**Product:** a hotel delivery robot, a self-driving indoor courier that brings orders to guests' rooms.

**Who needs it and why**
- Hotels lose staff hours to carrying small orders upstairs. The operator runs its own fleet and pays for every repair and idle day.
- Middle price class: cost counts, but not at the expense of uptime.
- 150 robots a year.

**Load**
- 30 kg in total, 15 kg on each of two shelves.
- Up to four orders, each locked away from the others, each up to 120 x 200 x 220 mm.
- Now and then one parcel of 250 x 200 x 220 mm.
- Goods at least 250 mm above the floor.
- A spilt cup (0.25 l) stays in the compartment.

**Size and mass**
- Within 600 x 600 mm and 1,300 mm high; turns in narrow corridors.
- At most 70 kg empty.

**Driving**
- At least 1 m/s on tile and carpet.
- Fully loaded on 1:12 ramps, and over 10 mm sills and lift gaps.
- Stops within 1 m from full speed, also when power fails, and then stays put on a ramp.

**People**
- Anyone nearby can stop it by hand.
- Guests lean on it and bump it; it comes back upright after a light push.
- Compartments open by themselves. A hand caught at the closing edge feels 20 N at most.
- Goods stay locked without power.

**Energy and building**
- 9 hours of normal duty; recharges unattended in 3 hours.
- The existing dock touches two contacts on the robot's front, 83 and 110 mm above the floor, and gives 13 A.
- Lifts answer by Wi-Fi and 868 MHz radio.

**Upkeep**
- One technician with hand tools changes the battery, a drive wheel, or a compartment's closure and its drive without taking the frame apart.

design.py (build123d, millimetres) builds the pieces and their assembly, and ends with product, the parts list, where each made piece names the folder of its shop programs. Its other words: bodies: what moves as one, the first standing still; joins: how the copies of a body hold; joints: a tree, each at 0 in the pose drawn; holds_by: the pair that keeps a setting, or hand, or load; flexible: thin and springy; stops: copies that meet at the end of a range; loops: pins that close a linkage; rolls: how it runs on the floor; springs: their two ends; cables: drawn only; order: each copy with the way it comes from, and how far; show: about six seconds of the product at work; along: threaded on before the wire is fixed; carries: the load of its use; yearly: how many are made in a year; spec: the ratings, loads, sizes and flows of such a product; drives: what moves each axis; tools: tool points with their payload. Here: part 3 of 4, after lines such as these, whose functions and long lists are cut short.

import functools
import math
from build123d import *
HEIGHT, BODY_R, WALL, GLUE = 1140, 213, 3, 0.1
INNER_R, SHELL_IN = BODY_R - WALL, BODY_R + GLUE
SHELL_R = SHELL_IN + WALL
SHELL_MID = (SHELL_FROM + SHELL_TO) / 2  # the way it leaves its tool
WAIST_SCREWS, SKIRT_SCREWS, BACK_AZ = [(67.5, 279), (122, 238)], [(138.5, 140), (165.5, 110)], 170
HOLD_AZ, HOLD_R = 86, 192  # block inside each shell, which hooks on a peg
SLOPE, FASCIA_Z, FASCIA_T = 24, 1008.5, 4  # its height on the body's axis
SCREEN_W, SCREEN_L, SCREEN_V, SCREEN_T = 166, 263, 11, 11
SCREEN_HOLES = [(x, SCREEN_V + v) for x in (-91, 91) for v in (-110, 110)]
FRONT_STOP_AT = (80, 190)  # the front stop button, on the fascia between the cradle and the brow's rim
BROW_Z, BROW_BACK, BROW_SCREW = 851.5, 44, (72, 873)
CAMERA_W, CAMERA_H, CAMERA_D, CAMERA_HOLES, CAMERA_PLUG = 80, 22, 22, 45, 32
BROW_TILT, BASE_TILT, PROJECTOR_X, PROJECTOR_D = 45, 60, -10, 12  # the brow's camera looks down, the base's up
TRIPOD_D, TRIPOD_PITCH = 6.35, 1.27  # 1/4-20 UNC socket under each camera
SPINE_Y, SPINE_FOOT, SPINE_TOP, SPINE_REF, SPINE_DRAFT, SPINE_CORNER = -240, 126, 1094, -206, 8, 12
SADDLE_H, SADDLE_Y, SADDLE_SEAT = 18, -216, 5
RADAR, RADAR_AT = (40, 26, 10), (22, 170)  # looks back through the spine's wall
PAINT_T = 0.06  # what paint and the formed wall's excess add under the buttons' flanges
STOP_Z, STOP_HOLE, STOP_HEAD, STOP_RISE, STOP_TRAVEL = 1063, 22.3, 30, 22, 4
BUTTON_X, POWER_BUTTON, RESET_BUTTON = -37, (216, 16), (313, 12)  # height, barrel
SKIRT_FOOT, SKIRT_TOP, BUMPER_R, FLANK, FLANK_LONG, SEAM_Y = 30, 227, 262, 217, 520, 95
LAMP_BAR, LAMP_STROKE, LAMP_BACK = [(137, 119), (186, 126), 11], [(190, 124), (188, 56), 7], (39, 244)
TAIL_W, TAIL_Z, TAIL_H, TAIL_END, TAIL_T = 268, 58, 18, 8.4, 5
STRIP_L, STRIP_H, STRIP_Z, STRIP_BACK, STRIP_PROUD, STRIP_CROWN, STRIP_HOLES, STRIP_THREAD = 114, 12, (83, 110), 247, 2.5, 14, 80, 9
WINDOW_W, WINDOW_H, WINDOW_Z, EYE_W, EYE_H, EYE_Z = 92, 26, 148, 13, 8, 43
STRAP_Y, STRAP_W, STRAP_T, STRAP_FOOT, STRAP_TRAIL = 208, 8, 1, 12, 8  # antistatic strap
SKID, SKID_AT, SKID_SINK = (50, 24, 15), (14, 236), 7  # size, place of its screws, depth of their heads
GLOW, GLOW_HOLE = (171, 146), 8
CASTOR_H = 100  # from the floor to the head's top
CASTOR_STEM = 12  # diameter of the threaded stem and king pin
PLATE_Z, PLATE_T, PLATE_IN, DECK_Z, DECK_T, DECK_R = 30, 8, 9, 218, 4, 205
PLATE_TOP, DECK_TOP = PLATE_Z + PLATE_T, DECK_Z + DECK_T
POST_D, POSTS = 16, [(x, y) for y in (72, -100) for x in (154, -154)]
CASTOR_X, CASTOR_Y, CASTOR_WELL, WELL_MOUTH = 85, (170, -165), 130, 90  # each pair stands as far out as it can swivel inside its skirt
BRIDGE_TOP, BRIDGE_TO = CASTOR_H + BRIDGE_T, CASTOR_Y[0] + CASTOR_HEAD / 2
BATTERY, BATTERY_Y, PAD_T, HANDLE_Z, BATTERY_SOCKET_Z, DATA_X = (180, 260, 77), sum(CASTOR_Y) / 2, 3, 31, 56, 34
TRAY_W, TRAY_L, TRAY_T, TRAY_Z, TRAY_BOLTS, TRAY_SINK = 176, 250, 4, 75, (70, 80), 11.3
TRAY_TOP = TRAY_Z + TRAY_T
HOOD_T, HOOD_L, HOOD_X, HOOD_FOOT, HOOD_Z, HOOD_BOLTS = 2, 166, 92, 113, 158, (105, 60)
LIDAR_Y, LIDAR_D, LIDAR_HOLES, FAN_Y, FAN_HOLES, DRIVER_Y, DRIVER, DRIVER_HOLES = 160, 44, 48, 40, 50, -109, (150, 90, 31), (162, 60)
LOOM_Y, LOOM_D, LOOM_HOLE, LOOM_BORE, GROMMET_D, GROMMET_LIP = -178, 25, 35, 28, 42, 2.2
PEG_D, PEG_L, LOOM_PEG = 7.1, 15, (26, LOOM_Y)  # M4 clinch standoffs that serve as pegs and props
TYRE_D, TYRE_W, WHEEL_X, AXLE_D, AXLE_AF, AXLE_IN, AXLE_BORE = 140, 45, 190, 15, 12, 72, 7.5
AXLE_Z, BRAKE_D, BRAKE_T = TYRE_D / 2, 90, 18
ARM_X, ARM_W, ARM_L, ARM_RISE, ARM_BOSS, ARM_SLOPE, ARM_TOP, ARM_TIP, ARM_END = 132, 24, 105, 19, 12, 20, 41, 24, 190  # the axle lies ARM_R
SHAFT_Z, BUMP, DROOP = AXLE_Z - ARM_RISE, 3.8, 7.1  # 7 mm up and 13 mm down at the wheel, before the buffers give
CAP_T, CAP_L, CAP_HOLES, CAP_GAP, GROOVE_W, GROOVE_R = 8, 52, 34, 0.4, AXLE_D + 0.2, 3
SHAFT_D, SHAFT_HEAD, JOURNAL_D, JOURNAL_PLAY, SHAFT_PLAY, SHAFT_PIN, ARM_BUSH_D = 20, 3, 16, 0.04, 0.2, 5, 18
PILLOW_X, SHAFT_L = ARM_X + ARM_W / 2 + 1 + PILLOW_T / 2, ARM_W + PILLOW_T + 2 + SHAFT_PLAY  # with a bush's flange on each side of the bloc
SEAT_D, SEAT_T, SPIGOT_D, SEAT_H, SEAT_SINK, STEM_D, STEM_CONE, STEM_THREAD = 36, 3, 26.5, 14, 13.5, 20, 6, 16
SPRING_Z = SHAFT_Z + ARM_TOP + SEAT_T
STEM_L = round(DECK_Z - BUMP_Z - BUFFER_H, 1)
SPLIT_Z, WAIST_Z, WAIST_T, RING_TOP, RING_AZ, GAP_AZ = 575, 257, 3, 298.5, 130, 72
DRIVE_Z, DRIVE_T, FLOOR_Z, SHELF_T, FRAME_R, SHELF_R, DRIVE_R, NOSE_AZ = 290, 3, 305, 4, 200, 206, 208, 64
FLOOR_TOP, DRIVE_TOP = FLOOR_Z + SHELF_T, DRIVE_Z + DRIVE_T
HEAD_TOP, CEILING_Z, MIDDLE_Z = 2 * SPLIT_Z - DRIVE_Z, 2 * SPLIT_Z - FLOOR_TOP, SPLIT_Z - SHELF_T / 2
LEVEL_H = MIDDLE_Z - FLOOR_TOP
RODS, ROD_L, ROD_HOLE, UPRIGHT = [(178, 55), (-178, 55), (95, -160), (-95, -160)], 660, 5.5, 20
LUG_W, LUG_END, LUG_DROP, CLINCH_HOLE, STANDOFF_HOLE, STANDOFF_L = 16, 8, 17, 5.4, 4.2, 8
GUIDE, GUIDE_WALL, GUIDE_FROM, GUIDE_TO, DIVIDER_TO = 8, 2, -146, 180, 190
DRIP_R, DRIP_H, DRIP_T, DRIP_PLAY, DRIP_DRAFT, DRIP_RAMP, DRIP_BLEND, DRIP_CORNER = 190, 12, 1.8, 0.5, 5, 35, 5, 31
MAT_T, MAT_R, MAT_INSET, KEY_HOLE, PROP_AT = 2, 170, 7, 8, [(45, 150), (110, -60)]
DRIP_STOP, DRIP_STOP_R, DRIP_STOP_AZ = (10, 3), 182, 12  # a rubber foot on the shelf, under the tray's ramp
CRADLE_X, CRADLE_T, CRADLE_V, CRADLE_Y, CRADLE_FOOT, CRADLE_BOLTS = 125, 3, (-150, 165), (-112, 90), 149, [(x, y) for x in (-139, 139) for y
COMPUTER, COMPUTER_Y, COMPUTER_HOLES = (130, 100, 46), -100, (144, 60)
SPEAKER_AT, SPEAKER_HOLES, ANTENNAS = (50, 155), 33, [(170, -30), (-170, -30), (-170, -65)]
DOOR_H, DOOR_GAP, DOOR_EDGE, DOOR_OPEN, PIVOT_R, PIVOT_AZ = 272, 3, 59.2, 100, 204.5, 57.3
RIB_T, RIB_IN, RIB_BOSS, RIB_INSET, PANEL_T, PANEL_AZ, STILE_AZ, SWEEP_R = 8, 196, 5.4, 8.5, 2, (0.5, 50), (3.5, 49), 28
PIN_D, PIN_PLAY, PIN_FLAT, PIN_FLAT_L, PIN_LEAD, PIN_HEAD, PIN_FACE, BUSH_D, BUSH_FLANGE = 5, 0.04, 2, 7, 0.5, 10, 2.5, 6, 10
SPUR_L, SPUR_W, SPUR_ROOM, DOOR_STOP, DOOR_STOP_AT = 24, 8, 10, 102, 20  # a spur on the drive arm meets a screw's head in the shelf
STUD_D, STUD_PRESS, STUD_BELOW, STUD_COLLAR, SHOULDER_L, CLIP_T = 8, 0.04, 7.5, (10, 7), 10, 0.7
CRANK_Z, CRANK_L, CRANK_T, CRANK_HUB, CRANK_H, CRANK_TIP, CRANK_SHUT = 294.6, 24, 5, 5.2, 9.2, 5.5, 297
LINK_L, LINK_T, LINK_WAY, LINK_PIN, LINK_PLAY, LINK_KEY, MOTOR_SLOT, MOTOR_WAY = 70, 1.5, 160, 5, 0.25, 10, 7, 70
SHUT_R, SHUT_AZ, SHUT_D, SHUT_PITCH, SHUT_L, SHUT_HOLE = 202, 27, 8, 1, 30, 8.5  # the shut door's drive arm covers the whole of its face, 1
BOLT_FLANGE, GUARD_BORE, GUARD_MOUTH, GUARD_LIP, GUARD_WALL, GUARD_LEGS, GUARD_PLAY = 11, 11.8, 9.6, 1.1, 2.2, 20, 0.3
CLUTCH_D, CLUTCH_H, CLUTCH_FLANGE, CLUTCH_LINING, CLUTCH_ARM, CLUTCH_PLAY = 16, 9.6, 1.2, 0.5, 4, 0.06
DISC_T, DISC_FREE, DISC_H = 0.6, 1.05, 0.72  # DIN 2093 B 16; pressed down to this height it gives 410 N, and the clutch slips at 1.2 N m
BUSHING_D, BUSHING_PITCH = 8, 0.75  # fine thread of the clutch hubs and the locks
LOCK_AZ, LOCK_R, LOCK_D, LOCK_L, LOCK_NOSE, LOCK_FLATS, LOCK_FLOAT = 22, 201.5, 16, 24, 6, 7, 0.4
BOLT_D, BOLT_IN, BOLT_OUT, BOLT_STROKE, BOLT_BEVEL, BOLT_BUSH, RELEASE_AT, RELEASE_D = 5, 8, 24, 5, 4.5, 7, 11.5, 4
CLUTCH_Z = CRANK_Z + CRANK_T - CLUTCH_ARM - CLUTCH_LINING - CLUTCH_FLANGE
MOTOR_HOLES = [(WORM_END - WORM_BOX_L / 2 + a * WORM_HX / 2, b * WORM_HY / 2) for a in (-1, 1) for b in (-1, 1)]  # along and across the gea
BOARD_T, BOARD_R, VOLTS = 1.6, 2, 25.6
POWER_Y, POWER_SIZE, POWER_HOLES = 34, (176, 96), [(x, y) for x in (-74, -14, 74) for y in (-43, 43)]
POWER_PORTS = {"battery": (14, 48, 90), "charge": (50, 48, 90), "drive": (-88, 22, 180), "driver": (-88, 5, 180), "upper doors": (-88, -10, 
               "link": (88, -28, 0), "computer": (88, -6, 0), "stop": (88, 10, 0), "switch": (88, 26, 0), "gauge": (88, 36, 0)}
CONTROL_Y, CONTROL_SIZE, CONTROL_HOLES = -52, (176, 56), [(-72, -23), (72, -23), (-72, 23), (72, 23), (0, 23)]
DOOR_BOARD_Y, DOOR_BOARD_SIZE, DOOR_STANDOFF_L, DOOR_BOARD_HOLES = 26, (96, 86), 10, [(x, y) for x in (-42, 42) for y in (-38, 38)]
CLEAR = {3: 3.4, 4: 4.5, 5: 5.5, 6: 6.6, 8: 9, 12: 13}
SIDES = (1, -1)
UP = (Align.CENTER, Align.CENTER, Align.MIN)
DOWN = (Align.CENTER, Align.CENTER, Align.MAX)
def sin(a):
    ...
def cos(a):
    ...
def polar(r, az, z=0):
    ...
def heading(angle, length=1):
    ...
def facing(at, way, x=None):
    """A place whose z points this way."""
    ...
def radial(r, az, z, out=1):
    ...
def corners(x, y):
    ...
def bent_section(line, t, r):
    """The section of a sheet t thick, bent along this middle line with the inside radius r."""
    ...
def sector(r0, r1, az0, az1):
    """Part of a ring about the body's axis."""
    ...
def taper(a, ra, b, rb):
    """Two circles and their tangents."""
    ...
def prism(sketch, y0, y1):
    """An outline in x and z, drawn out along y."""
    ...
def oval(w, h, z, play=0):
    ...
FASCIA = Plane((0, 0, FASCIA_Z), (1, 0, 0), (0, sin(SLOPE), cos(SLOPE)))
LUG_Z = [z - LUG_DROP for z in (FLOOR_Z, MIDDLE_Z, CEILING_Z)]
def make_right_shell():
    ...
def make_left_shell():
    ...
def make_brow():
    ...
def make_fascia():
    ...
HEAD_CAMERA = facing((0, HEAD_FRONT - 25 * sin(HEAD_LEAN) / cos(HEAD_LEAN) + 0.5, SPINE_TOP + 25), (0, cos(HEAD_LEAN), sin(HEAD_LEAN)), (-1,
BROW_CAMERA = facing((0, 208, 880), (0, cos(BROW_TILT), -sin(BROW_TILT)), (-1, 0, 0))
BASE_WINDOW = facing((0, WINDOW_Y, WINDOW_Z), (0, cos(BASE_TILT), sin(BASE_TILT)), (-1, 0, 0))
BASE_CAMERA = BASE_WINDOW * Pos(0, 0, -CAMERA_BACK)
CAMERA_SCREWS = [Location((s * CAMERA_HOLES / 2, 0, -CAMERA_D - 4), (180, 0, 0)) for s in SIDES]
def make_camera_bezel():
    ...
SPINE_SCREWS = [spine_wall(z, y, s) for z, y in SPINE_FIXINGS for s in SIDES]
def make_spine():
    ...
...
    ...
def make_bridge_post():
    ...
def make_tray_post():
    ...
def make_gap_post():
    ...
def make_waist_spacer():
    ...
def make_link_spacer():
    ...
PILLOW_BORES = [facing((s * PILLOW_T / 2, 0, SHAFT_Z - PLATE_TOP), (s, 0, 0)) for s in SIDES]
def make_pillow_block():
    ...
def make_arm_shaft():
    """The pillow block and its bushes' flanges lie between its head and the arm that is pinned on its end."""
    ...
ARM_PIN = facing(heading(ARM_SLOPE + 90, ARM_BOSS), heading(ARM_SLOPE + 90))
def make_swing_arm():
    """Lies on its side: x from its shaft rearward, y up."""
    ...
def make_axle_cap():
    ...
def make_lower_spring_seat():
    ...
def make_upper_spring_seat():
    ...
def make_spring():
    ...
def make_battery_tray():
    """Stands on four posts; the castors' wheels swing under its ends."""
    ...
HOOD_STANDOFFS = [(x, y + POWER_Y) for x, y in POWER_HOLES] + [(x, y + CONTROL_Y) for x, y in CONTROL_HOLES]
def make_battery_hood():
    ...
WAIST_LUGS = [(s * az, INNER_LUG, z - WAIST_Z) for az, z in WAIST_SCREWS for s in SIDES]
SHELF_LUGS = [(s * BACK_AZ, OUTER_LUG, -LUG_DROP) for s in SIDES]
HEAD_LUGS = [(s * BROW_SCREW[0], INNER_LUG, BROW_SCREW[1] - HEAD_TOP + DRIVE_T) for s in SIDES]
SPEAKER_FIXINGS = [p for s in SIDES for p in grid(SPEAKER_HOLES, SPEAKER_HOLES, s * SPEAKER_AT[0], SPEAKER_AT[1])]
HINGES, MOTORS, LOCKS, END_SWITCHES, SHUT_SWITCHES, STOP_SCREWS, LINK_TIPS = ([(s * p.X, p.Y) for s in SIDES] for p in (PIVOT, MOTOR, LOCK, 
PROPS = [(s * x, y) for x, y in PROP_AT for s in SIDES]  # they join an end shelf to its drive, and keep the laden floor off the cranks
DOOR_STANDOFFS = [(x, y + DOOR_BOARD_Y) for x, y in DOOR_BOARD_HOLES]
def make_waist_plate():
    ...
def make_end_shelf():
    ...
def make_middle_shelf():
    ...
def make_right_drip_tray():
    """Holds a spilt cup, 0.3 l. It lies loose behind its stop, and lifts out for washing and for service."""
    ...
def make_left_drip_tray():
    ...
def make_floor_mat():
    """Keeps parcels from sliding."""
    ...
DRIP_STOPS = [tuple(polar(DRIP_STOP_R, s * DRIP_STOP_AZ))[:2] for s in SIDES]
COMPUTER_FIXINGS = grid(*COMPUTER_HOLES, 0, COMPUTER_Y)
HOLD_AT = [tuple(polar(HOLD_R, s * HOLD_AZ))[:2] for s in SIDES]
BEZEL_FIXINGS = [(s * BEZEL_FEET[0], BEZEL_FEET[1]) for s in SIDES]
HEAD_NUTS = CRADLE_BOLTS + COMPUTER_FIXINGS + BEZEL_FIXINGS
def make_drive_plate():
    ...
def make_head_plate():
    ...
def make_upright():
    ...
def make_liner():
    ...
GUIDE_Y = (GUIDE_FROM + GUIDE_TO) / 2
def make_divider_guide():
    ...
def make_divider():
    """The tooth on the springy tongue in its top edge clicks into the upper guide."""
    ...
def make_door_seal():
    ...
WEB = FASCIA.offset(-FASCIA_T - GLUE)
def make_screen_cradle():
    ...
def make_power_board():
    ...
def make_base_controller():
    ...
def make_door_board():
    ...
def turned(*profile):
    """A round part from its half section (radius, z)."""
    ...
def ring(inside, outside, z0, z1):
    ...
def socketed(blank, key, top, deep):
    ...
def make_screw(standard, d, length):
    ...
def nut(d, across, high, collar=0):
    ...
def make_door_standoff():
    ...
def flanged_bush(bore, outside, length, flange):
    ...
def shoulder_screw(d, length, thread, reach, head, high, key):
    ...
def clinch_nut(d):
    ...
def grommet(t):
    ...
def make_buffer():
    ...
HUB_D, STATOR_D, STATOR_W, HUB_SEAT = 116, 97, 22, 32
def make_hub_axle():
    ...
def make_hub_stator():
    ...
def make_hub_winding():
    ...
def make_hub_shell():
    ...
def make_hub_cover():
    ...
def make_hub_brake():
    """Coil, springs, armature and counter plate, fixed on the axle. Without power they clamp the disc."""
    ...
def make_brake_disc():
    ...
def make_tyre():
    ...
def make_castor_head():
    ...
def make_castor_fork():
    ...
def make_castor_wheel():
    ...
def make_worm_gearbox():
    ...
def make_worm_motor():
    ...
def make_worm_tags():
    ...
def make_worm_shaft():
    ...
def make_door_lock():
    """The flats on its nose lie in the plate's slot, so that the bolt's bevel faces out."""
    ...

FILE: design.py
def make_lock_bolt():
    """A door that is pushed shut rides over its bevel. Its clip is for the service hand, who has the covers off and the guard drawn out."""
    groove = ring(RELEASE_D, BOLT_D, RELEASE_AT, RELEASE_AT + CLIP_T + 0.05)
    with BuildPart() as bolt:
        with Locations((0, 0, -BOLT_IN)):
            Cylinder(BOLT_D / 2, BOLT_IN + BOLT_OUT, align=UP)
        split(bisect_by=Plane((BOLT_D / 2 - BOLT_BEVEL, 0, BOLT_OUT), z_dir=(1, 0, 1)), keep=Keep.BOTTOM)
        add(groove, mode=Mode.SUBTRACT)
    return bolt.part


def proximity_switch(d, reach, length):
    return turned((0, -reach), (d / 2, -reach), (d / 2, length - reach), (0, length - reach))


def make_spring_pin():
    with BuildPart() as pin:
        Cylinder(SHAFT_PIN / 2, 2 * ARM_BOSS, align=DOWN)
        chamfer(pin.edges().filter_by(GeomType.CIRCLE), 0.5)
        Hole(SHAFT_PIN / 2 - 1)
        Box(0.6, SHAFT_PIN, 2 * ARM_BOSS, align=(Align.CENTER, Align.MAX, Align.MAX), mode=Mode.SUBTRACT)
    return pin.part


def make_antistatic_strap():
    """Hangs from its screw under the bottom plate, and brushes the floor."""
    section = bent_section([(STRAP_FOOT / 2, -STRAP_T / 2), (-STRAP_FOOT / 2, -STRAP_T / 2), (-STRAP_FOOT / 2 - STRAP_TRAIL, STRAP_T / 2 - PLATE_Z)], STRAP_T, 2)
    with BuildPart() as strap:
        with BuildSketch(Plane.YZ):
            add(section)
        extrude(amount=STRAP_W / 2, both=True)
        Hole(CLEAR[3] / 2)
    return strap.part


def make_disc_spring():
    return turned((CLUTCH_D / 2, 0), (CLUTCH_D / 2, DISC_T), (BUSHING_D / 2 + 0.1, DISC_FREE), (BUSHING_D / 2 + 0.1, DISC_FREE - DISC_T))


def e_clip(groove, outside):
    with BuildPart() as clip:
        with BuildSketch():
            Circle(outside / 2)
            Circle(groove / 2, mode=Mode.SUBTRACT)
            Rectangle(outside, 0.84 * groove, align=(Align.MIN, Align.CENTER), mode=Mode.SUBTRACT)
        extrude(amount=CLIP_T)
    return clip.part


def make_cable_tie():
    """Drawn closed round the loom and its peg."""
    outside, inside = (taper((0, 0), LOOM_D / 2 + t, (LOOM_PEG[0], 0), PEG_D / 2 + t) for t in (1.3, 0))
    with BuildPart() as tie:
        with BuildSketch():
            add(outside)
            with Locations((-LOOM_D / 2, 0)):  # its head
                Rectangle(5.6, 8, align=(Align.MAX, Align.CENTER))
            add(inside, mode=Mode.SUBTRACT)
        extrude(amount=4.8)
    return tie.part


def make_battery():
    with BuildPart() as battery:
        with BuildSketch():
            RectangleRounded(*BATTERY[:2], 8)
        extrude(amount=BATTERY[2])
        with Locations((POWER_PORTS["battery"][0] + 7, BATTERY[1] / 2, BATTERY_SOCKET_Z)):  # keyed sockets for power and data
            Box(44, 28, 16)
        with BuildSketch(Plane.XY.offset(HANDLE_Z)):  # pull handle
            with Locations((0, BATTERY[1] / 2)):
                RectangleRounded(110, 50, 14)
                RectangleRounded(104, 44, 11, mode=Mode.SUBTRACT)
        extrude(amount=16)
    return battery.part


def flanged_case(size, holes, fins):
    """A finned case on a base that stands out at both sides for four M4 screws."""
    with BuildPart() as case:
        with BuildSketch():
            RectangleRounded(holes[0] + 12, size[1], 3)
            with GridLocations(*holes, 2, 2):
                Circle(CLEAR[4] / 2, mode=Mode.SUBTRACT)
        extrude(amount=2)
        Box(*size, align=UP)
        with Locations((0, 0, size[2])):
            with GridLocations(size[0] / (fins + 1), 0, fins, 1):
                Box(size[0] / (fins + 1) - 3, size[1], 5, align=DOWN, mode=Mode.SUBTRACT)
    return case.part


def make_lidar():
    with BuildPart() as lidar:
        with BuildSketch():
            RectangleRounded(60, 60, 6)
        extrude(amount=-26)
        add(turned((0, 0), (LIDAR_D / 2, 0), (LIDAR_D / 2, 34), (LIDAR_D / 2 - 2, 36), (0, 36)))
        with GridLocations(LIDAR_HOLES, LIDAR_HOLES, 2, 2):
            Hole(1.5, 7)
    return lidar.part


def make_fan_frame():
    with BuildPart() as frame:
        with BuildSketch():
            RectangleRounded(60, 60, 4)
            Circle(28.5, mode=Mode.SUBTRACT)
            with GridLocations(FAN_HOLES, FAN_HOLES, 2, 2):
                Circle(2.15, mode=Mode.SUBTRACT)
        extrude(amount=15)
        Cylinder(14.5, 2.4, align=UP)
        with PolarLocations(21.5, 3):
            Box(16, 3.8, 2.4, align=UP)
    return frame.part


def make_fan_rotor():
    with BuildPart() as rotor:
        with Locations((0, 0, 8.5)):
            Cylinder(14.5, 11.6)
            with PolarLocations(20, 7):
                Box(14, 13, 1, rotation=(40, 0, 0))
        with Locations((0, 0, 2.4)):
            Cylinder(2, 1, align=UP)
    return rotor.part


def make_speaker():
    with BuildPart() as speaker:
        with BuildSketch():
            RectangleRounded(40, 40, 3)
            with GridLocations(SPEAKER_HOLES, SPEAKER_HOLES, 2, 2):
                Circle(1.6, mode=Mode.SUBTRACT)
        extrude(amount=2)
        add(turned((0, 2), (18.5, 2), (15, 10), (15, 20), (0, 20)))
        Cone(17, 6, 6, align=UP, mode=Mode.SUBTRACT)
    return speaker.part


def make_camera():
    with BuildPart() as camera:
        with BuildSketch():
            SlotOverall(CAMERA_W, CAMERA_H)
        extrude(amount=-CAMERA_D)
        fillet(camera.faces().sort_by(Axis.Z)[-1].edges(), 1.5)
        with BuildSketch():
            SlotOverall(CAMERA_W - 6, CAMERA_H - 6)
        extrude(amount=-2, mode=Mode.SUBTRACT)
        with Locations(*[under(s * CAMERA_HOLES / 2, 0, -CAMERA_D) for s in SIDES]):
            Hole(1.5, 5)
        with Locations(facing((0, -CAMERA_H / 2, -CAMERA_D / 2), (0, -1, 0))):
            Hole(TRIPOD_D / 2, 7)
    return camera.part


def make_tripod_screw():
    return socketed(turned((0, -9.5), (TRIPOD_D / 2, -9.5), (TRIPOD_D / 2, 0), (7.5, 0), (7.5, 2.5), (7, 3), (0, 3)), 4, 3, 2.5)


def make_camera_glass():
    with BuildPart() as glass:
        with BuildSketch(Plane.XY.offset(-2)):
            SlotOverall(CAMERA_W - 6, CAMERA_H - 6)
        extrude(amount=1.8)
        for x, d in ((-29, 7), (PROJECTOR_X, PROJECTOR_D), (15, 7), (29, 8)):  # imagers and projector
            with Locations((x, 0, -0.2)):
                Hole(d / 2, 0.6)
    return glass.part


SCREEN_BACK = -FASCIA_T - GLUE - CRADLE_T


def make_screen():
    with BuildPart() as screen:
        with BuildSketch(Plane.XY.offset(SCREEN_BACK)):
            with Locations((0, SCREEN_V)):
                RectangleRounded(SCREEN_W + 30, SCREEN_L + 14, 4)
        extrude(amount=-SCREEN_T)
        with Locations(*SCREEN_HOLES):
            Hole(CLEAR[3] / 2)
    return screen.part

def make_screen_glass():
    with BuildPart() as glass:
        with BuildSketch():
            with Locations((0, SCREEN_V)):
                RectangleRounded(SCREEN_W, SCREEN_L, 1.5)
        extrude(amount=SCREEN_BACK)
    return glass.part


def make_stop_body():
    return turned((0, -40), (10.5, -40), (10.5, -13), (11, -13), (11, 0), (14, 0), (14, 5), (8.1, 5), (8.1, -STOP_TRAVEL), (0, -STOP_TRAVEL))


def make_stop_head():
    with BuildPart() as head:
        with Locations((0, 0, 5 + STOP_TRAVEL)):
            Cylinder(STOP_HEAD / 2, STOP_RISE - 5 - STOP_TRAVEL, align=UP)
        fillet(head.edges().group_by(Axis.Z)[-1], 7)
        Cylinder(8, 6 + STOP_TRAVEL, align=UP)
    return head.part


def push_button(d):
    return turned((0, -20), (d / 2, -20), (d / 2, 0), (d / 2 + 1, 0), (d / 2, 1.5), (d / 2 - 2, 1.5), (d / 2 - 2, 1), (0, 1))


def led_strip(length):
    with BuildPart() as strip:
        Box(length, 8, 2.5, align=UP)
    return strip.part


def make_tail_leds():
    plan = sector(TAIL_IN - 2.5, TAIL_IN - GLUE, 152, 208)
    with BuildPart() as strip:
        with BuildSketch():
            add(plan)
        extrude(amount=4, both=True)
    return strip.part


def make_dock_receiver():
    return prism(oval(EYE_W, EYE_H, 0, 0.1), -12, 0)


def make_rear_radar():
    with BuildPart() as radar:
        with BuildSketch():
            RectangleRounded(*RADAR[:2], 3)
        extrude(amount=RADAR[2])
    return radar.part


def make_drip_stop():
    across, high = DRIP_STOP
    return turned((0, 0), (across / 2, 0), (0.42 * across, high), (0, high))


def make_ring_terminal():
    with BuildPart() as terminal:
        Cylinder(4.5, 0.8, align=UP)
        Box(10, 5, 0.8, align=(Align.MIN, Align.CENTER, Align.MIN))
        Hole(2.15)
        with Locations(facing((8, 0, 3), (1, 0, 0))):
            Cylinder(3, 8, align=UP)
    return terminal.part


def make_foam_pad():
    with BuildPart() as pad:
        Box(120, 24, PAD_T, align=UP)
    return pad.part


# ---------------------------------------------------------------- where each copy stands

HERE = Location()
DOORS = [(side, up) for up in (1, -1) for side in SIDES]  # lower right, lower left, upper right, upper left
DOOR_NAMES = ["lower right", "lower left", "upper right", "upper left"]
SIDE_NAMES = ["right", "left"]
CASTOR_NAMES = ["front right", "front left", "rear right", "rear left"]


def level(up, z):
    return z if up > 0 else 2 * SPLIT_Z - z


def in_drive(side, up, at, z, angle=0):
    """A place in a door's drive, given for the lower right one."""
    way = heading(angle)
    return facing((side * at.X, at.Y, level(up, z)), (0, 0, up), (side * way.X, way.Y, 0))


def on_hinge(side, z):
    return Location((side * PIVOT.X, PIVOT.Y, z), (0, 90 - 90 * side, 0))


def above(spots, z):
    return [Location((x, y, z)) for x, y in spots]


def below(spots, z):
    return [under(x, y, z) for x, y in spots]


def each(places, *more):
    return [p * m for p in places for m in more]


def lug_nuts(lugs, z0, t):
    return [radial(reach - t, az, z0 + z, -1) for az, reach, z in lugs]


DOOR_Z = SPLIT_Z - (DOOR_GAP + DOOR_H) / 2
SHELF_Z = (FLOOR_Z, MIDDLE_Z, CEILING_Z)
HEAD_Z = HEAD_TOP - DRIVE_T
DRIP_Z = [z + SHELF_T + 0.05 for z in SHELF_Z[:2]]  # the formed floor comes out a little thick
HUBS = [facing((s * WHEEL_X, 0, AXLE_Z), (s, 0, 0), (0, s, 0)) for s in SIDES]
CASTOR_TOPS = [Location((x, y, CASTOR_H), (0, 0, -90)) for x, y in CASTORS]
LEAVES = [on_hinge(s, level(up, DOOR_Z)) for s, up in DOORS]
DRIVE_ARMS = [on_hinge(s, level(up, DOOR_Z - RIB_Z)) for s, up in DOORS]
DOOR_CRANKS = [in_drive(s, up, PIVOT, CRANK_Z, CRANK_SHUT) for s, up in DOORS]
MOTOR_CRANKS = [in_drive(s, up, MOTOR, CRANK_Z, CRANK_SHUT) for s, up in DOORS]
CLUTCHES = [in_drive(s, up, MOTOR, CLUTCH_Z, CRANK_SHUT + 180) for s, up in DOORS]
DOOR_LOCKS = [in_drive(s, up, LOCK, DRIVE_Z, 90 - LOCK_AZ) for s, up in DOORS]
GEAR_MOTORS = [in_drive(s, up, MOTOR, DRIVE_Z, MOTOR_WAY) for s, up in DOORS]
SWITCHES = [in_drive(s, up, at, DRIVE_Z) * Rot(180, 0, 0) for at in (END_SWITCH, SHUT_SWITCH) for s, up in DOORS]
ARMS = [facing((s * ARM_X, ARM_L, SHAFT_Z), (-1, 0, 0), (0, -1, 0)) for s in SIDES]
PILLOWS = above([(s * PILLOW_X, ARM_L) for s in SIDES], PLATE_TOP)
BOARD_Z, DOOR_BOARD_Z = HOOD_Z + STANDOFF_L, DRIVE_Z - DOOR_STANDOFF_L
DOOR_BOARDS = [facing((0, DOOR_BOARD_Y, level(up, DOOR_BOARD_Z)), (0, 0, -up), (-up, 0, 0)) for up in SIDES]
CAMERAS = [HEAD_CAMERA, BROW_CAMERA, BASE_CAMERA]
STOP = facing((0, SPINE_Y - PAINT_T, STOP_Z), (0, -1, 0))
FRONT_STOP = Location(FASCIA) * Pos(*FRONT_STOP_AT, 0)
BUTTONS = [facing((BUTTON_X, SPINE_Y - PAINT_T, z), (0, -1, 0), (0, 0, 1)) for z, _ in (POWER_BUTTON, RESET_BUTTON)]
BEHIND_PANEL = Location((0, 0, -WALL - PAINT_T), (180, 0, 0))
SCREW_BLOCKS = [Location(polar(INNER_R, s * az, z - 8), (0, 0, -s * az)) for az, z in SKIRT_SCREWS for s in SIDES]
TERMINALS = [facing((STRIP_HOLES / 2, CARRIER_Y, z), (0, -1, 0), (1, 0, 0)) for z in STRIP_Z]
LAMP_LEDS = [radial(LAMP_BACK[1] - GLUE, s * LAMP_BACK[0], LAMP_BAR[0][1] + 3, -1) for s in SIDES]

PLACES = {
    "Bottom plate": above([(0, 0)], PLATE_Z),
    "Base post": above(POSTS, PLATE_TOP),
    "Post bolt": below(POSTS, PLATE_Z),
    "Floor LED strip": [facing((x, y, PLATE_Z - GLUE), (0, 0, -1), (y, -x, 0)) for x, y in corners(*GLOW)],
    "Antistatic strap": above([(0, STRAP_Y)], PLATE_Z),
    "Strap screw": below([(0, STRAP_Y)], PLATE_Z - STRAP_T),
    "Skid": below([(0, s * SKID_AT[1]) for s in SIDES], PLATE_Z),
    "Skid screw": below(SKID_FIXINGS, PLATE_Z - SKID[2] + SKID_SINK),
    "Bridge post": above(BRIDGE_FIXINGS, PLATE_TOP),
    "Castor bridge": [Location((0, y, CASTOR_H), (0, 0, turn)) for y, turn in zip(CASTOR_Y, (0, 180))],
    "Bridge bolt": above(BRIDGE_FIXINGS, BRIDGE_TOP),
    "Castor head": CASTOR_TOPS,
    "Castor fork": CASTOR_TOPS,
    "Castor wheel": CASTOR_TOPS,
    "Castor nut": above(CASTORS, BRIDGE_TOP),
    "Pillow block": PILLOWS,
    "Pillow screw": below(PILLOW_FIXINGS, PLATE_Z),
    "Buffer": above(BUFFER_AT, PLATE_TOP) + below(SPRING_AT, DECK_Z - STEM_L),
    "Swing arm": ARMS,
    "Arm bush": each(PILLOWS, *PILLOW_BORES),
    "Arm shaft": [facing((s * (ARM_X - ARM_W / 2), ARM_L, SHAFT_Z), (s, 0, 0), (0, s * cos(ARM_SLOPE), -s * sin(ARM_SLOPE))) for s in SIDES],
    "Arm pin": each(ARMS, ARM_PIN),
    "Axle cap": below([(s * ARM_X, 0) for s in SIDES], AXLE_Z - AXLE_AF / 2),
    "Cap screw": below([(s * ARM_X, k * CAP_HOLES / 2) for s in SIDES for k in SIDES], AXLE_Z - AXLE_AF / 2 - CAP_T),
    **{f"Hub {part}": HUBS for part in ("axle", "stator", "winding", "encoder board", "shell", "magnet ring", "cover", "brake")},
    "Brake disc": HUBS,
    "Hub bearing": each(HUBS, Pos(0, 0, 12), Pos(0, 0, -24.5)),
    "Tyre": HUBS,
    "Lower spring seat": above(SPRING_AT, SHAFT_Z + ARM_TOP),
    "Seat screw": above(SPRING_AT, SHAFT_Z + ARM_TOP + SEAT_H),
    "Spring": above(SPRING_AT, SPRING_Z),
    "Upper spring seat": below(SPRING_AT, DECK_Z),
    "Stem screw": above(SPRING_AT, DECK_TOP),
    "Tray post": above(corners(*TRAY_BOLTS), PLATE_TOP),
    "Battery tray": above([(0, 0)], TRAY_Z),
    "Tray screw": above(corners(*TRAY_BOLTS), TRAY_TOP - 0.05),
    "Battery": above([(0, BATTERY_Y)], TRAY_TOP),
    "Foam pad": above([(0, 48), (0, -52)], HOOD_Z - PAD_T),
    "Battery hood": [HERE],
    "Hood bolt": above(corners(*HOOD_BOLTS), PLATE_TOP + HOOD_T),
    "Hood standoff": above(HOOD_STANDOFFS, HOOD_Z),
    "Power board": above([(0, POWER_Y)], BOARD_Z),
    "Base controller": above([(0, CONTROL_Y)], BOARD_Z),
    "Base board screw": above(HOOD_STANDOFFS, BOARD_Z + BOARD_T),
    "Deck": above([(0, 0)], DECK_Z),
    "Deck bolt": above(POSTS, DECK_TOP),
    "Lidar": above([(0, LIDAR_Y)], DECK_Z),
    "Lidar screw": above(LIDAR_FIXINGS, DECK_TOP),
    "Wheel driver": below([(0, DRIVER_Y)], DECK_Z),
    "Driver screw": below(DRIVER_FIXINGS, DECK_Z - 2),
    "Fan frame": above([(0, FAN_Y)], DECK_Z - 15),
    "Fan rotor": above([(0, FAN_Y)], DECK_Z - 15),
    "Fan collar": above([(0, FAN_Y)], DECK_TOP + GLUE),
    "Fan washer": below(FAN_FIXINGS, DECK_Z - 15),
    "Fan screw": below(FAN_FIXINGS, DECK_Z - 15.8),
    "Grommet": [Location((0, LOOM_Y, z)) for z in (DECK_Z, *SHELF_Z)],
    "Plate grommet": [Location((0, LOOM_Y, z)) for z in (DRIVE_Z, HEAD_Z, WAIST_Z)],
    "Loom peg": [Location((*LOOM_PEG, z)) for z in (DECK_Z, HEAD_Z)],
    "Cable tie": [Location((0, LOOM_Y, z + GROMMET_LIP + 1)) for z in (DECK_TOP, HEAD_TOP)],
    "Tie rod": above(RODS, DECK_Z - 8 + ROD_L),
    "Rod nut": below(RODS, DECK_Z) + above(RODS, HEAD_TOP),
    "Front skirt": [HERE],
    "Rear skirt": [HERE],
    "Right wheel cover": [HERE],
    "Left wheel cover": [HERE],
    "Leading lug": [HERE, Rot(0, 0, 180)],
    "Trailing lug": [HERE, Rot(0, 0, 180)],
    "Skirt block": SKIRT_BLOCKS,
    "Screw block": SCREW_BLOCKS,
    "Skirt insert": below(SKIRT_FIXINGS, PLATE_TOP),
    "Block insert": each(SCREW_BLOCKS, facing((0, -0.2, 8), (0, 1, 0))),
    "Skirt screw": below(SKIRT_FIXINGS, PLATE_Z),
    "Right lens": LENS_BACKS[:1],
    "Left lens": LENS_BACKS[1:],
    "Lamp LED strip": LAMP_LEDS,
    "Tail lens": [HERE],
    "Tail LED strip": above([(0, 0)], TAIL_Z),
    "Base window": [BASE_WINDOW],
    "Dock receiver": above([(0, BUMPER_R)], EYE_Z),
    "Contact carrier": [HERE],
    "Charging strip": [facing((0, STRIP_BACK, z), (0, 1, 0), (-1, 0, 0)) for z in STRIP_Z],
    "Terminal sleeve": TERMINALS,
    "Ring terminal": TERMINALS,
    "Strip screw": each(TERMINALS, Pos(0, 0, 0.8), Pos(-STRIP_HOLES, 0, 0)),
    "Camera": CAMERAS,
    "Camera glass": CAMERAS,
    "Projector hood": [BASE_CAMERA * Pos(PROJECTOR_X, 0, -GLUE)],
    "Camera screw": each(CAMERAS[1:], *CAMERA_SCREWS),
    "Head camera screw": [HEAD_CAMERA_SCREW],
    "Gap post": above(RODS, DECK_TOP),
    "Waist plate": above([(0, 0)], WAIST_Z),
    "Waist clinch nut": lug_nuts(WAIST_LUGS, WAIST_Z, WAIST_T),
    "Speaker": above([(s * SPEAKER_AT[0], SPEAKER_AT[1]) for s in SIDES], WAIST_Z + WAIST_T),
    "Speaker screw": above(SPEAKER_FIXINGS, WAIST_Z + WAIST_T + 2),
    "Waist ring": [HERE],
    "Waist spacer": above(RODS, WAIST_Z + WAIST_T),
    "Drive plate": above([(0, 0)], DRIVE_Z),
    "Floor prop": below(PROPS, FLOOR_TOP) + above(PROPS, CEILING_Z),
    "Prop screw": below(PROPS, DRIVE_Z) + above(PROPS, HEAD_TOP),
    "Head plate": above([(0, 0)], HEAD_Z),
    "Shell peg": above(HOLD_AT, HEAD_Z),
    "Head clinch nut": lug_nuts(HEAD_LUGS, HEAD_Z, DRIVE_T) + below(HEAD_NUTS, HEAD_Z),
    "Door standoff": below(DOOR_STANDOFFS, DRIVE_Z) + above(DOOR_STANDOFFS, HEAD_TOP),
    "Standoff screw": above(DOOR_STANDOFFS, DRIVE_TOP) + below(DOOR_STANDOFFS, HEAD_Z),
    "Door board": DOOR_BOARDS,
    "Door board screw": each(DOOR_BOARDS, *above(DOOR_BOARD_HOLES, BOARD_T)),
    "Gearbox": GEAR_MOTORS,
    "Gear motor": GEAR_MOTORS,
    "Gear motor tags": GEAR_MOTORS,
    "Gear motor shaft": [in_drive(s, up, MOTOR, DRIVE_Z, CRANK_SHUT + 180) for s, up in DOORS],
    "Motor screw": each(GEAR_MOTORS, *above(MOTOR_HOLES, DRIVE_T)),
    "End switch": SWITCHES[:4],
    "Shut switch": SWITCHES[4:],
    "Switch nut": SWITCHES[:4],
    "Shut switch nut": SWITCHES[4:],
    "Door lock": DOOR_LOCKS,
    "Lock bolt": DOOR_LOCKS,
    "Lock nut": each(DOOR_LOCKS, Pos(0, 0, DRIVE_T)),
    "Release clip": each(DOOR_LOCKS, Location((0, 0, RELEASE_AT), (0, 0, 180))),
    "Lock guard": each(DOOR_LOCKS, Pos(0, 0, DRIVE_T + GUARD_PLAY)),
    "Bolt bush": below(LOCKS, FLOOR_Z) + above(LOCKS, CEILING_Z + SHELF_T),
    "Door stop": above(STOP_SCREWS, FLOOR_TOP) + below(STOP_SCREWS, CEILING_Z),
    "Clutch hub": CLUTCHES,
    "Clutch lining": each(CLUTCHES, Pos(0, 0, CLUTCH_FLANGE)),
    "Clutch arm": each(MOTOR_CRANKS, Pos(0, 0, CRANK_T - CLUTCH_ARM)),
    "Disc spring": each(MOTOR_CRANKS, Pos(0, 0, CRANK_T)),
    "Clutch nut": each(MOTOR_CRANKS, Pos(0, 0, CRANK_T + DISC_H)),
    "Crank": DOOR_CRANKS,
    "Crank set screw": each(DOOR_CRANKS, facing((-PIN_FLAT - 3, 0, CRANK_H / 2), (-1, 0, 0))),
    "Link screw": each(DOOR_CRANKS + MOTOR_CRANKS, Pos(CRANK_L, 0, CRANK_T)),
    "Door link": [in_drive(s, up, (PIVOT + MOTOR) / 2 + heading(CRANK_SHUT, CRANK_L), CRANK_Z + CRANK_T + LINK_PLAY + LINK_T / 2, LINK_WAY) for s, up in DOORS],
    "Hinge pin": [in_drive(s, up, PIVOT, CRANK_Z, CRANK_SHUT - 90) for s, up in DOORS],
    "Link spacer": above(RODS, DRIVE_TOP) + above(RODS, CEILING_Z + SHELF_T),
    "End shelf": [Location((0, 0, z)) for z in (FLOOR_Z, CEILING_Z)],
    "Middle shelf": above([(0, 0)], MIDDLE_Z),
    "Shelf clinch nut": [p for z in SHELF_Z for p in lug_nuts(SHELF_LUGS, z, SHELF_T)],
    "Hinge bush": above(HINGES, FLOOR_TOP) + above(HINGES, CEILING_Z + SHELF_T),
    "Hinge stud": above(HINGES, SPLIT_Z),
    "Hinge screw": below(HINGES, SPLIT_Z + STUD_ENDS[0]) + above(HINGES, SPLIT_Z + STUD_ENDS[1]),
    "Upright": [p for z in SHELF_Z[:2] for p in above(RODS, z + SHELF_T)],
    "Liner": [Location((0, 0, FLOOR_TOP)), Location((0, 0, CEILING_Z - 0.3), (0, 180, 0))],
    "Door jamb": [on_hinge(s, level(up, FLOOR_TOP + SPUR_ROOM + JAMB_L / 2) - 0.3 * (up < 0)) for s, up in DOORS],
    "Divider guide": [p for z in SHELF_Z[:2] for p in (Location((0, GUIDE_Y, z + SHELF_T + GLUE), (90, 0, 0)), Location((0, GUIDE_Y, z + SHELF_T + LEVEL_H - GLUE), (-90, 0, 0)))],
    "Divider": [facing((0, GUIDE_FROM, z + SHELF_T + GLUE + GUIDE_WALL), (1, 0, 0), (0, 1, 0)) for z in SHELF_Z[:2]],
    "Door seal": [Location((0, DIVIDER_TO, z + SHELF_T + LEVEL_H / 2)) for z in SHELF_Z[:2]],
    **{f"{name} drip tray": [Location((0, 0, z)) for z in DRIP_Z] for name in ("Right", "Left")},
    "Drip stop": [p for z in SHELF_Z[:2] for p in above(DRIP_STOPS, z + SHELF_T)],
    "Floor mat": [Location((0, 0, z + DRIP_T + MAT_T / 2), (0, 90 - 90 * s, 0)) for z in DRIP_Z for s in SIDES],
    "Door skin": LEAVES,
    "Door panel": LEAVES,
    "Door stile": [facing(polar(RIB_IN + STILE_W / 2, s * az, level(up, DOOR_Z)), polar(1, s * az + 90), polar(1, s * az)) for s, up in DOORS for az in STILE_AZ],
    "Drive arm": DRIVE_ARMS,
    "Idle arm": [on_hinge(s, level(up, DOOR_Z + RIB_Z)) for s, up in DOORS],
    "Idle bush": [p for up in SIDES for p in below(HINGES, level(up, DOOR_Z + RIB_Z) - RIB_T / 2)],
    "Arm screw": each(DRIVE_ARMS, ARM_SCREW),
    "Computer": above([(0, COMPUTER_Y)], HEAD_TOP),
    "Computer screw": above(COMPUTER_FIXINGS, HEAD_TOP + 2),
    "Antenna": above(ANTENNAS, HEAD_TOP),
    "Antenna nut": below(ANTENNAS, HEAD_Z),
    "Brow": [HERE],
    "Camera bezel": [HERE],
    "Brow screw": [radial(BODY_R - 0.05, s * BROW_SCREW[0], BROW_SCREW[1]) for s in SIDES],
    "Bezel screw": above(BEZEL_FIXINGS, HEAD_TOP + 5),
    "Screen cradle": [HERE],
    "Cradle screw": above(CRADLE_BOLTS, HEAD_TOP + CRADLE_T),
    "Screen": [Location(FASCIA)],
    "Screen glass": [Location(FASCIA)],
    "Screen stud": each([Location(WEB)], *below(SCREEN_HOLES, 0)),
    "Screen nut": each([Location(WEB)], *below(SCREEN_HOLES, -CRADLE_T - SCREEN_T)),
    "Fascia": [Location(FASCIA)],
    "Right shell": [Rot(0, 0, 90 - SHELL_MID)],
    "Left shell": [Rot(0, 0, 90 + SHELL_MID)],
    "Shell block": [Location(polar(SHELL_IN, s * HOLD_AZ, HEAD_TOP), (0, 0, -s * HOLD_AZ)) for s in SIDES],
    "Shell screw": [radial(SHELL_R, s * az, z) for az, z in WAIST_SCREWS + SKIRT_SCREWS for s in SIDES],
    "Spine saddle": [Location((0, 0, z)) for z in LUG_Z[:2]],
    "Upper spine saddle": above([(0, 0)], LUG_Z[2]),
    "Saddle screw": [radial(SHELL_R + SADDLE_SEAT, s * BACK_AZ, z) for z in LUG_Z for s in SIDES],
    "Spine insert": each(SPINE_SCREWS, Pos(0, 0, -WALL - 0.4)),
    "Spine": [HERE],
    "Spine screw": each(SPINE_SCREWS, Pos(0, 0, -0.05)),
    "Head": [HERE],
    "Spine lens": above([(0, 0)], SPINE_FOOT),
    "Spine LED strip": above([(0, SPINE_Y + 12)], SPINE_FOOT + 5 + GLUE),
    "Rear radar": [facing((RADAR_AT[0], SPINE_Y + WALL + GLUE, RADAR_AT[1]), (0, 1, 0), (1, 0, 0))],
    "Stop button": [STOP, FRONT_STOP],
    "Stop button head": [STOP, FRONT_STOP],
    "Stop button nut": [STOP * BEHIND_PANEL, FRONT_STOP * Location((0, 0, -FASCIA_T), (180, 0, 0))],
    "Power button": BUTTONS[:1],
    "Power button nut": [BUTTONS[0] * BEHIND_PANEL],
    "Reset button": BUTTONS[1:],
    "Reset button nut": [BUTTONS[1] * BEHIND_PANEL],
}


def placed(name, piece):
    return [place * piece for place in PLACES[name]]


if __name__ == "__main__":
    assembly = Compound(children=[
        *placed("Bottom plate", make_bottom_plate()),  # Bottom plate
        *placed("Base post", make_base_post()),  # Base post
        *placed("Post bolt", make_screw("ISO10642", 8, 25)),  # Post bolt
        *placed("Floor LED strip", led_strip(50)),  # Floor LED strip
        *placed("Antistatic strap", make_antistatic_strap()),  # Antistatic strap
        *placed("Strap screw", make_screw("ISO7380", 3, 8)),  # Strap screw
        *placed("Skid", make_skid()),  # Skid
        *placed("Skid screw", make_screw("ISO7380", 4, 14)),  # Skid screw
        *placed("Bridge post", make_bridge_post()),  # Bridge post
        *placed("Castor bridge", make_castor_bridge()),  # Castor bridge
        *placed("Bridge bolt", make_screw("ISO4762", 8, 75)),  # Bridge bolt
        *placed("Castor head", make_castor_head()),  # Castor head
        *placed("Castor fork", make_castor_fork()),  # Castor fork
        *placed("Castor wheel", make_castor_wheel()),  # Castor wheel
        *placed("Castor nut", nut(CASTOR_STEM, 18, 10.8, 14.4)),  # Castor nut
        *placed("Pillow block", make_pillow_block()),  # Pillow block
        *placed("Pillow screw", make_screw("ISO10642", 6, 20)),  # Pillow screw
        *placed("Buffer", make_buffer()),  # Buffer
        *placed("Swing arm", make_swing_arm()),  # Swing arm
        *placed("Arm bush", flanged_bush(JOURNAL_D, ARM_BUSH_D, 17, 24)),  # Arm bush
        *placed("Arm shaft", make_arm_shaft()),  # Arm shaft
        *placed("Arm pin", make_spring_pin()),  # Arm pin
        *placed("Axle cap", make_axle_cap()),  # Axle cap
        *placed("Cap screw", make_screw("ISO4762", 6, 20)),  # Cap screw
        *placed("Hub axle", make_hub_axle()),  # Hub axle
        *placed("Hub stator", make_hub_stator()),  # Hub stator
        *placed("Hub winding", make_hub_winding()),  # Hub winding
        *placed("Hub encoder board", ring(AXLE_D, 62, -12.6, -STATOR_W / 2)),  # Hub encoder board
        *placed("Hub shell", make_hub_shell()),  # Hub shell
        *placed("Hub magnet ring", ring(STATOR_D + 1, 108, -13, 13)),  # Hub magnet ring
        *placed("Hub cover", make_hub_cover()),  # Hub cover
        *placed("Hub brake", make_hub_brake()),  # Hub brake
        *placed("Brake disc", make_brake_disc()),  # Brake disc
        *placed("Hub bearing", ring(AXLE_D, HUB_SEAT, 0, 9)),  # Hub bearing
        *placed("Tyre", make_tyre()),  # Tyre
        *placed("Lower spring seat", make_lower_spring_seat()),  # Lower spring seat
        *placed("Seat screw", make_screw("ISO10642", 6, 25)),  # Seat screw
        *placed("Spring", make_spring()),  # Spring
        *placed("Upper spring seat", make_upper_spring_seat()),  # Upper spring seat
        *placed("Stem screw", make_screw("ISO7380", 6, 16)),  # Stem screw
        *placed("Tray post", make_tray_post()),  # Tray post
        *placed("Battery tray", make_battery_tray()),  # Battery tray
        *placed("Tray screw", make_screw("ISO10642", 5, 50)),  # Tray screw
        *placed("Battery", make_battery()),  # Battery
        *placed("Foam pad", make_foam_pad()),  # Foam pad
        *placed("Battery hood", make_battery_hood()),  # Battery hood
        *placed("Hood bolt", make_screw("ISO4762", 5, 10)),  # Hood bolt
        *placed("Hood standoff", ring(3, STANDOFF_HOLE, 0, STANDOFF_L)),  # Hood standoff
        *placed("Power board", make_power_board()),  # Power board
        *placed("Base controller", make_base_controller()),  # Base controller
        *placed("Base board screw", make_screw("ISO7380", 3, 6)),  # Base board screw
        *placed("Deck", make_deck()),  # Deck
        *placed("Deck bolt", make_screw("ISO7380", 8, 20)),  # Deck bolt
        *placed("Lidar", make_lidar()),  # Lidar
        *placed("Lidar screw", make_screw("ISO7380", 3, 10)),  # Lidar screw
        *placed("Wheel driver", flanged_case(DRIVER, DRIVER_HOLES, 14)),  # Wheel driver
        *placed("Driver screw", make_screw("ISO7380", 4, 6)),  # Driver screw
        *placed("Fan frame", make_fan_frame()),  # Fan frame
        *placed("Fan rotor", make_fan_rotor()),  # Fan rotor
        *placed("Fan collar", make_fan_collar()),  # Fan collar
        *placed("Fan washer", ring(4.3, 9, 0, 0.8)),  # Fan washer
        *placed("Fan screw", make_screw("ISO4762", 4, 20)),  # Fan screw
        *placed("Grommet", grommet(SHELF_T)),  # Grommet
        *placed("Plate grommet", grommet(DRIVE_T)),  # Plate grommet
        *placed("Loom peg", ring(4, PEG_D, 0, PEG_L)),  # Loom peg
        *placed("Cable tie", make_cable_tie()),  # Cable tie
        *placed("Tie rod", turned((0, -ROD_L), (2.5, -ROD_L), (2.5, 0), (0, 0))),  # Tie rod
        *placed("Rod nut", nut(5, 8, 4.7, 6.2)),  # Rod nut
        *placed("Front skirt", make_front_skirt()),  # Front skirt
        *placed("Rear skirt", make_rear_skirt()),  # Rear skirt
        *placed("Right wheel cover", make_right_wheel_cover()),  # Right wheel cover
        *placed("Left wheel cover", make_left_wheel_cover()),  # Left wheel cover
        *placed("Leading lug", make_leading_lug()),  # Leading lug
        *placed("Trailing lug", make_trailing_lug()),  # Trailing lug
        *placed("Skirt block", make_skirt_block()),  # Skirt block
        *placed("Screw block", make_screw_block()),  # Screw block
        *placed("Skirt insert", ring(4, 5, -8, 0)),  # Skirt insert

        *placed("Block insert", ring(4, 5, -8, 0)),  # Block insert
        *placed("Skirt screw", make_screw("ISO7380", 4, 14)),  # Skirt screw
        *placed("Right lens", make_right_lens()),  # Right lens
        *placed("Left lens", make_left_lens()),  # Left lens
        *placed("Lamp LED strip", led_strip(60)),  # Lamp LED strip
        *placed("Tail lens", make_tail_lens()),  # Tail lens
        *placed("Tail LED strip", make_tail_leds()),  # Tail LED strip
        *placed("Base window", make_base_window()),  # Base window
        *placed("Dock receiver", make_dock_receiver()),  # Dock receiver
        *placed("Contact carrier", make_contact_carrier()),  # Contact carrier
        *placed("Charging strip", make_charging_strip()),  # Charging strip
        *placed("Terminal sleeve", ring(4.3, SLEEVE_D, CARRIER_Y - STRIP_BACK, 0)),  # Terminal sleeve
        *placed("Ring terminal", make_ring_terminal()),  # Ring terminal
        *placed("Strip screw", make_screw("ISO4762", 4, 10)),  # Strip screw
        *placed("Camera", make_camera()),  # Camera
        *placed("Camera glass", make_camera_glass()),  # Camera glass
        *placed("Projector hood", ring(PROJECTOR_D, PROJECTOR_D + 8, 0, 4)),  # Projector hood
        *placed("Camera screw", make_screw("ISO7380", 3, 8)),  # Camera screw
        *placed("Head camera screw", make_tripod_screw()),  # Head camera screw
        *placed("Gap post", make_gap_post()),  # Gap post
        *placed("Waist plate", make_waist_plate()),  # Waist plate
        *placed("Waist clinch nut", clinch_nut(4)),  # Waist clinch nut
        *placed("Speaker", make_speaker()),  # Speaker
        *placed("Speaker screw", make_screw("ISO4762", 3, 5)),  # Speaker screw
        *placed("Waist ring", make_waist_ring()),  # Waist ring
        *placed("Waist spacer", make_waist_spacer()),  # Waist spacer
        *placed("Drive plate", make_drive_plate()),  # Drive plate
        *placed("Floor prop", ring(4, PEG_D, 0, FLOOR_TOP - DRIVE_TOP)),  # Floor prop
        *placed("Prop screw", make_screw("ISO7380", 4, 12)),  # Prop screw
        *placed("Head plate", make_head_plate()),  # Head plate
        *placed("Shell peg", ring(4, PEG_D, 0, PEG_L)),  # Shell peg
        *placed("Head clinch nut", clinch_nut(4)),  # Head clinch nut
        *placed("Door standoff", make_door_standoff()),  # Door standoff
        *placed("Standoff screw", make_screw("ISO7380", 3, 8)),  # Standoff screw
        *placed("Door board", make_door_board()),  # Door board
        *placed("Door board screw", make_screw("ISO7380", 3, 6)),  # Door board screw
        *placed("Gearbox", make_worm_gearbox()),  # Gearbox
        *placed("Gear motor", make_worm_motor()),  # Gear motor
        *placed("Gear motor tags", make_worm_tags()),  # Gear motor tags
        *placed("Gear motor shaft", make_worm_shaft()),  # Gear motor shaft
        *placed("Motor screw", make_screw("ISO10642", 3, 6)),  # Motor screw
        *placed("End switch", proximity_switch(5, DRIVE_T + 0.8, DRIVE_T + 13.8)),  # End switch
        *placed("Shut switch", proximity_switch(SHUT_D, FLOOR_TOP - DRIVE_Z, SHUT_L)),  # Shut switch
        *placed("Switch nut", nut(5, 8, 2.5)),  # Switch nut
        *placed("Shut switch nut", nut(SHUT_D, 13, 4)),  # Shut switch nut
        *placed("Door lock", make_door_lock()),  # Door lock
        *placed("Lock bolt", make_lock_bolt()),  # Lock bolt
        *placed("Lock nut", nut(BUSHING_D, 10, 2)),  # Lock nut
        *placed("Release clip", e_clip(RELEASE_D, 9)),  # Release clip
        *placed("Lock guard", make_lock_guard()),  # Lock guard
        *placed("Bolt bush", flanged_bush(BOLT_D, BOLT_BUSH, 5, BOLT_FLANGE)),  # Bolt bush
        *placed("Door stop", make_screw("ISO4762", 4, 6)),  # Door stop
        *placed("Clutch hub", make_clutch_hub()),  # Clutch hub
        *placed("Clutch lining", ring(BUSHING_D + 0.2, CLUTCH_D, 0, CLUTCH_LINING)),  # Clutch lining
        *placed("Clutch arm", make_clutch_arm()),  # Clutch arm
        *placed("Disc spring", make_disc_spring()),  # Disc spring
        *placed("Clutch nut", nut(BUSHING_D, 10, 2)),  # Clutch nut
        *placed("Crank", make_crank()),  # Crank
        *placed("Crank set screw", make_screw("ISO4026", 4, 3)),  # Crank set screw
        *placed("Link screw", shoulder_screw(LINK_PIN, LINK_T + 2 * LINK_PLAY, 4, 4, 9, 1.8, 2.5)),  # Link screw
        *placed("Door link", make_door_link()),  # Door link
        *placed("Hinge pin", make_hinge_pin()),  # Hinge pin
        *placed("Link spacer", make_link_spacer()),  # Link spacer
        *placed("End shelf", make_end_shelf()),  # End shelf
        *placed("Middle shelf", make_middle_shelf()),  # Middle shelf
        *placed("Shelf clinch nut", clinch_nut(4)),  # Shelf clinch nut
        *placed("Hinge bush", flanged_bush(PIN_D, BUSH_D, 5, BUSH_FLANGE)),  # Hinge bush
        *placed("Hinge stud", make_hinge_stud()),  # Hinge stud
        *placed("Hinge screw", shoulder_screw(PIN_D, SHOULDER_L, 4, 8, 9, 4, 2.5)),  # Hinge screw
        *placed("Upright", make_upright()),  # Upright
        *placed("Liner", make_liner()),  # Liner
        *placed("Door jamb", make_door_jamb()),  # Door jamb
        *placed("Divider guide", make_divider_guide()),  # Divider guide
        *placed("Divider", make_divider()),  # Divider
        *placed("Door seal", make_door_seal()),  # Door seal
        *placed("Right drip tray", make_right_drip_tray()),  # Right drip tray
        *placed("Left drip tray", make_left_drip_tray()),  # Left drip tray
        *placed("Drip stop", make_drip_stop()),  # Drip stop
        *placed("Floor mat", make_floor_mat()),  # Floor mat
        *placed("Door skin", make_door_skin()),  # Door skin
        *placed("Door panel", make_door_panel()),  # Door panel
        *placed("Door stile", make_door_stile()),  # Door stile
        *placed("Drive arm", make_drive_arm()),  # Drive arm
        *placed("Idle arm", make_idle_arm()),  # Idle arm
        *placed("Idle bush", flanged_bush(PIN_D, BUSH_D, 8, BUSH_FLANGE)),  # Idle bush
        *placed("Arm screw", make_screw("ISO7380", 4, 20)),  # Arm screw
        *placed("Computer", flanged_case(COMPUTER, COMPUTER_HOLES, 14)),  # Computer
        *placed("Computer screw", make_screw("ISO7380", 4, 8)),  # Computer screw
        *placed("Antenna", turned((0, -9), (3, -9), (3, 0), (6, 0), (6, 18), (4.5, 22), (4, 80), (0, 82))),  # Antenna
        *placed("Antenna nut", nut(6, 10, 5.2)),  # Antenna nut
        *placed("Brow", make_brow()),  # Brow
        *placed("Camera bezel", make_camera_bezel()),  # Camera bezel
        *placed("Brow screw", make_screw("ISO10642", 4, 10)),  # Brow screw
        *placed("Bezel screw", make_screw("ISO4762", 4, 12)),  # Bezel screw
        *placed("Screen cradle", make_screen_cradle()),  # Screen cradle
        *placed("Cradle screw", make_screw("ISO4762", 4, 10)),  # Cradle screw
        *placed("Screen", make_screen()),  # Screen
        *placed("Screen glass", make_screen_glass()),  # Screen glass
        *placed("Screen stud", turned((0, 0), (1.5, 0), (1.5, 20), (0, 20))),  # Screen stud
        *placed("Screen nut", nut(3, 5.5, 2.4, 4)),  # Screen nut
        *placed("Fascia", make_fascia()),  # Fascia
        *placed("Right shell", make_right_shell()),  # Right shell
        *placed("Left shell", make_left_shell()),  # Left shell
        *placed("Shell block", make_shell_block()),  # Shell block
        *placed("Shell screw", make_screw("ISO7380", 4, 12)),  # Shell screw
        *placed("Spine saddle", make_spine_saddle()),  # Spine saddle
        *placed("Upper spine saddle", make_upper_spine_saddle()),  # Upper spine saddle
        *placed("Saddle screw", make_screw("ISO4762", 4, 16)),  # Saddle screw
        *placed("Spine insert", ring(3, 4, -6, 0)),  # Spine insert
        *placed("Spine", make_spine()),  # Spine
        *placed("Spine screw", make_screw("ISO10642", 3, 8)),  # Spine screw
        *placed("Head", make_head()),  # Head
        *placed("Spine lens", make_spine_lens()),  # Spine lens
        *placed("Spine LED strip", led_strip(50)),  # Spine LED strip
        *placed("Rear radar", make_rear_radar()),  # Rear radar
        *placed("Stop button", make_stop_body()),  # Stop button
        *placed("Stop button head", make_stop_head()),  # Stop button head
        *placed("Stop button nut", ring(22, 29, 0, 6)),  # Stop button nut
        *placed("Power button", push_button(POWER_BUTTON[1])),  # Power button
        *placed("Power button nut", nut(16, 19, 3)),  # Power button nut
        *placed("Reset button", push_button(RESET_BUTTON[1])),  # Reset button
        *placed("Reset button nut", nut(12, 15, 3)),  # Reset button nut
    ])


# ---------------------------------------------------------------- the product

STEEL, TURNING_STEEL, SHEET_ALLOY, BAR_ALLOY = "mild steel S235", "free-cutting steel 11SMnPb30", "aluminium 5052-H32", "aluminium 6061-T6"
BLACK, WHITE = "#141414 paint", "#f1eee8 paint"
HUB_MOTOR = "hub servo motor 5.5 inch, 24 V 150 W, 5.5 N m (15 peak), Hall sensors, 1024-line encoder and spring-applied brake 4 N m, 24 V 8 W"
CASTOR = "swivel castor 75 x 25 rubber, trail 24, stem M12 x 25, 60 kg"
GEAR_MOTOR = "worm gear motor 24 V 10 rpm, 1 N m, 46 x 32, shaft 6 mm"
DOOR_LOCK = "solenoid latch 16 x 24, 24 V, 36 W and 4.5 N at 10 % duty, held at 4 W, with a 130 C thermal fuse in its coil, sprung out, keyed bevelled bolt 5 mm, stroke 5 mm"
CAMERA = "stereo depth camera 87 x 58 deg, USB 3, 5 V 2 W"
SCREEN = "touch screen 12 inch, USB-C, 8 W"
FAN = "axial fan 60 x 60 x 15, 12 V 1.6 W, 28 m3/h"
STOP_BUTTON = "emergency stop button 22 mm, 30 mm low head, twist release, 2 NC"
PITCH = {3: 0.5, 4: 0.7, 6: 1, 8: 1.25, 12: 1.75}
ABOVE, BELOW, AHEAD, BEHIND = (0, 0, 1), (0, 0, -1), (0, 1, 0), (0, -1, 0)


def made(folder, material, finish):
    return {"folder": folder, "material": material, "finish": finish}


def bought(name, material, finish, grams, threads=()):
    return {"bought": name, "material": material, "finish": finish, "grams": grams, **({"threads": threads} if threads else {})}


def thread(male, d, start, end, pitch=None):
    return {"male": male, "d": d, "pitch": pitch or PITCH[d], "from": start, "to": end}


def panel_nut():
    return bought("thin panel nut M8x0.75, hexagon 10, 2 thick, brass", "brass", "nickel", 0.7, [thread(False, BUSHING_D, (0, 0, 0), (0, 0, 2), BUSHING_PITCH)])


def copies(name, *numbers):
    return [f"{name}-{k}" for k in numbers or range(1, len(PLACES[name]) + 1)]


def share(k, count):
    """The numbers of the copies that belong to the kth of several like units."""
    return range((k - 1) * count + 1, k * count + 1)


def unit(k, *names):
    return [f"{name}-{k}" for name in names]


def joined(how, name, to, *numbers):
    return [[copy, to, how] for copy in copies(name, *numbers)]


def put(names, way=ABOVE, travel=300):
    return {"put": [names] if isinstance(names, str) else names, "from": list(way), "travel": travel}


def fit(name, *numbers, sense=1, travel=30):
    """Steps that bring these copies in along their own z."""
    ways = {}
    for k in numbers or range(1, len(PLACES[name]) + 1):
        ways.setdefault(tuple(round(v, 5) + 0 for v in Plane(PLACES[name][k - 1]).z_dir * sense), []).append(f"{name}-{k}")
    return [put(names, way, travel) for way, names in ways.items()]


def group(name, first, steps, way=ABOVE, travel=300):
    return [{"group": name, "steps": [{"put": [first]}, *steps]}, put("@" + name, way, travel)]


def axis_of(place, sense=1):
    return tuple(Plane(place).z_dir * sense)


def hub_fixed(k):
    return unit(k, "Hub axle", "Hub stator", "Hub winding", "Hub encoder board", "Hub brake")


def hub_turning(k):
    return unit(k, "Hub shell", "Hub magnet ring", "Hub cover", "Brake disc", "Tyre") + copies("Hub bearing", *share(k, 2))


def camera_step(k):
    return put(unit(k, "Camera", "Camera glass"), axis_of(CAMERAS[k - 1]), 40)


def bridge_steps(k):
    """The front bridge slides back under the battery's handle."""
    castors = [put(unit(n, "Castor head", "Castor fork", "Castor wheel"), BELOW, 80) for n in share(k, 2)]
    return [*fit("Bridge post", *share(k, 3)), {"group": f"bridge {k}", "steps": [{"put": [f"Castor bridge-{k}"]}, *castors, *fit("Castor nut", *share(k, 2))]},
            {"put": [f"@bridge {k}"], "path": [[0, 28, 0], [0, 0, 200]] if k == 1 else [[0, 0, 200]]}, *fit("Bridge bolt", *share(k, 3), travel=80)]
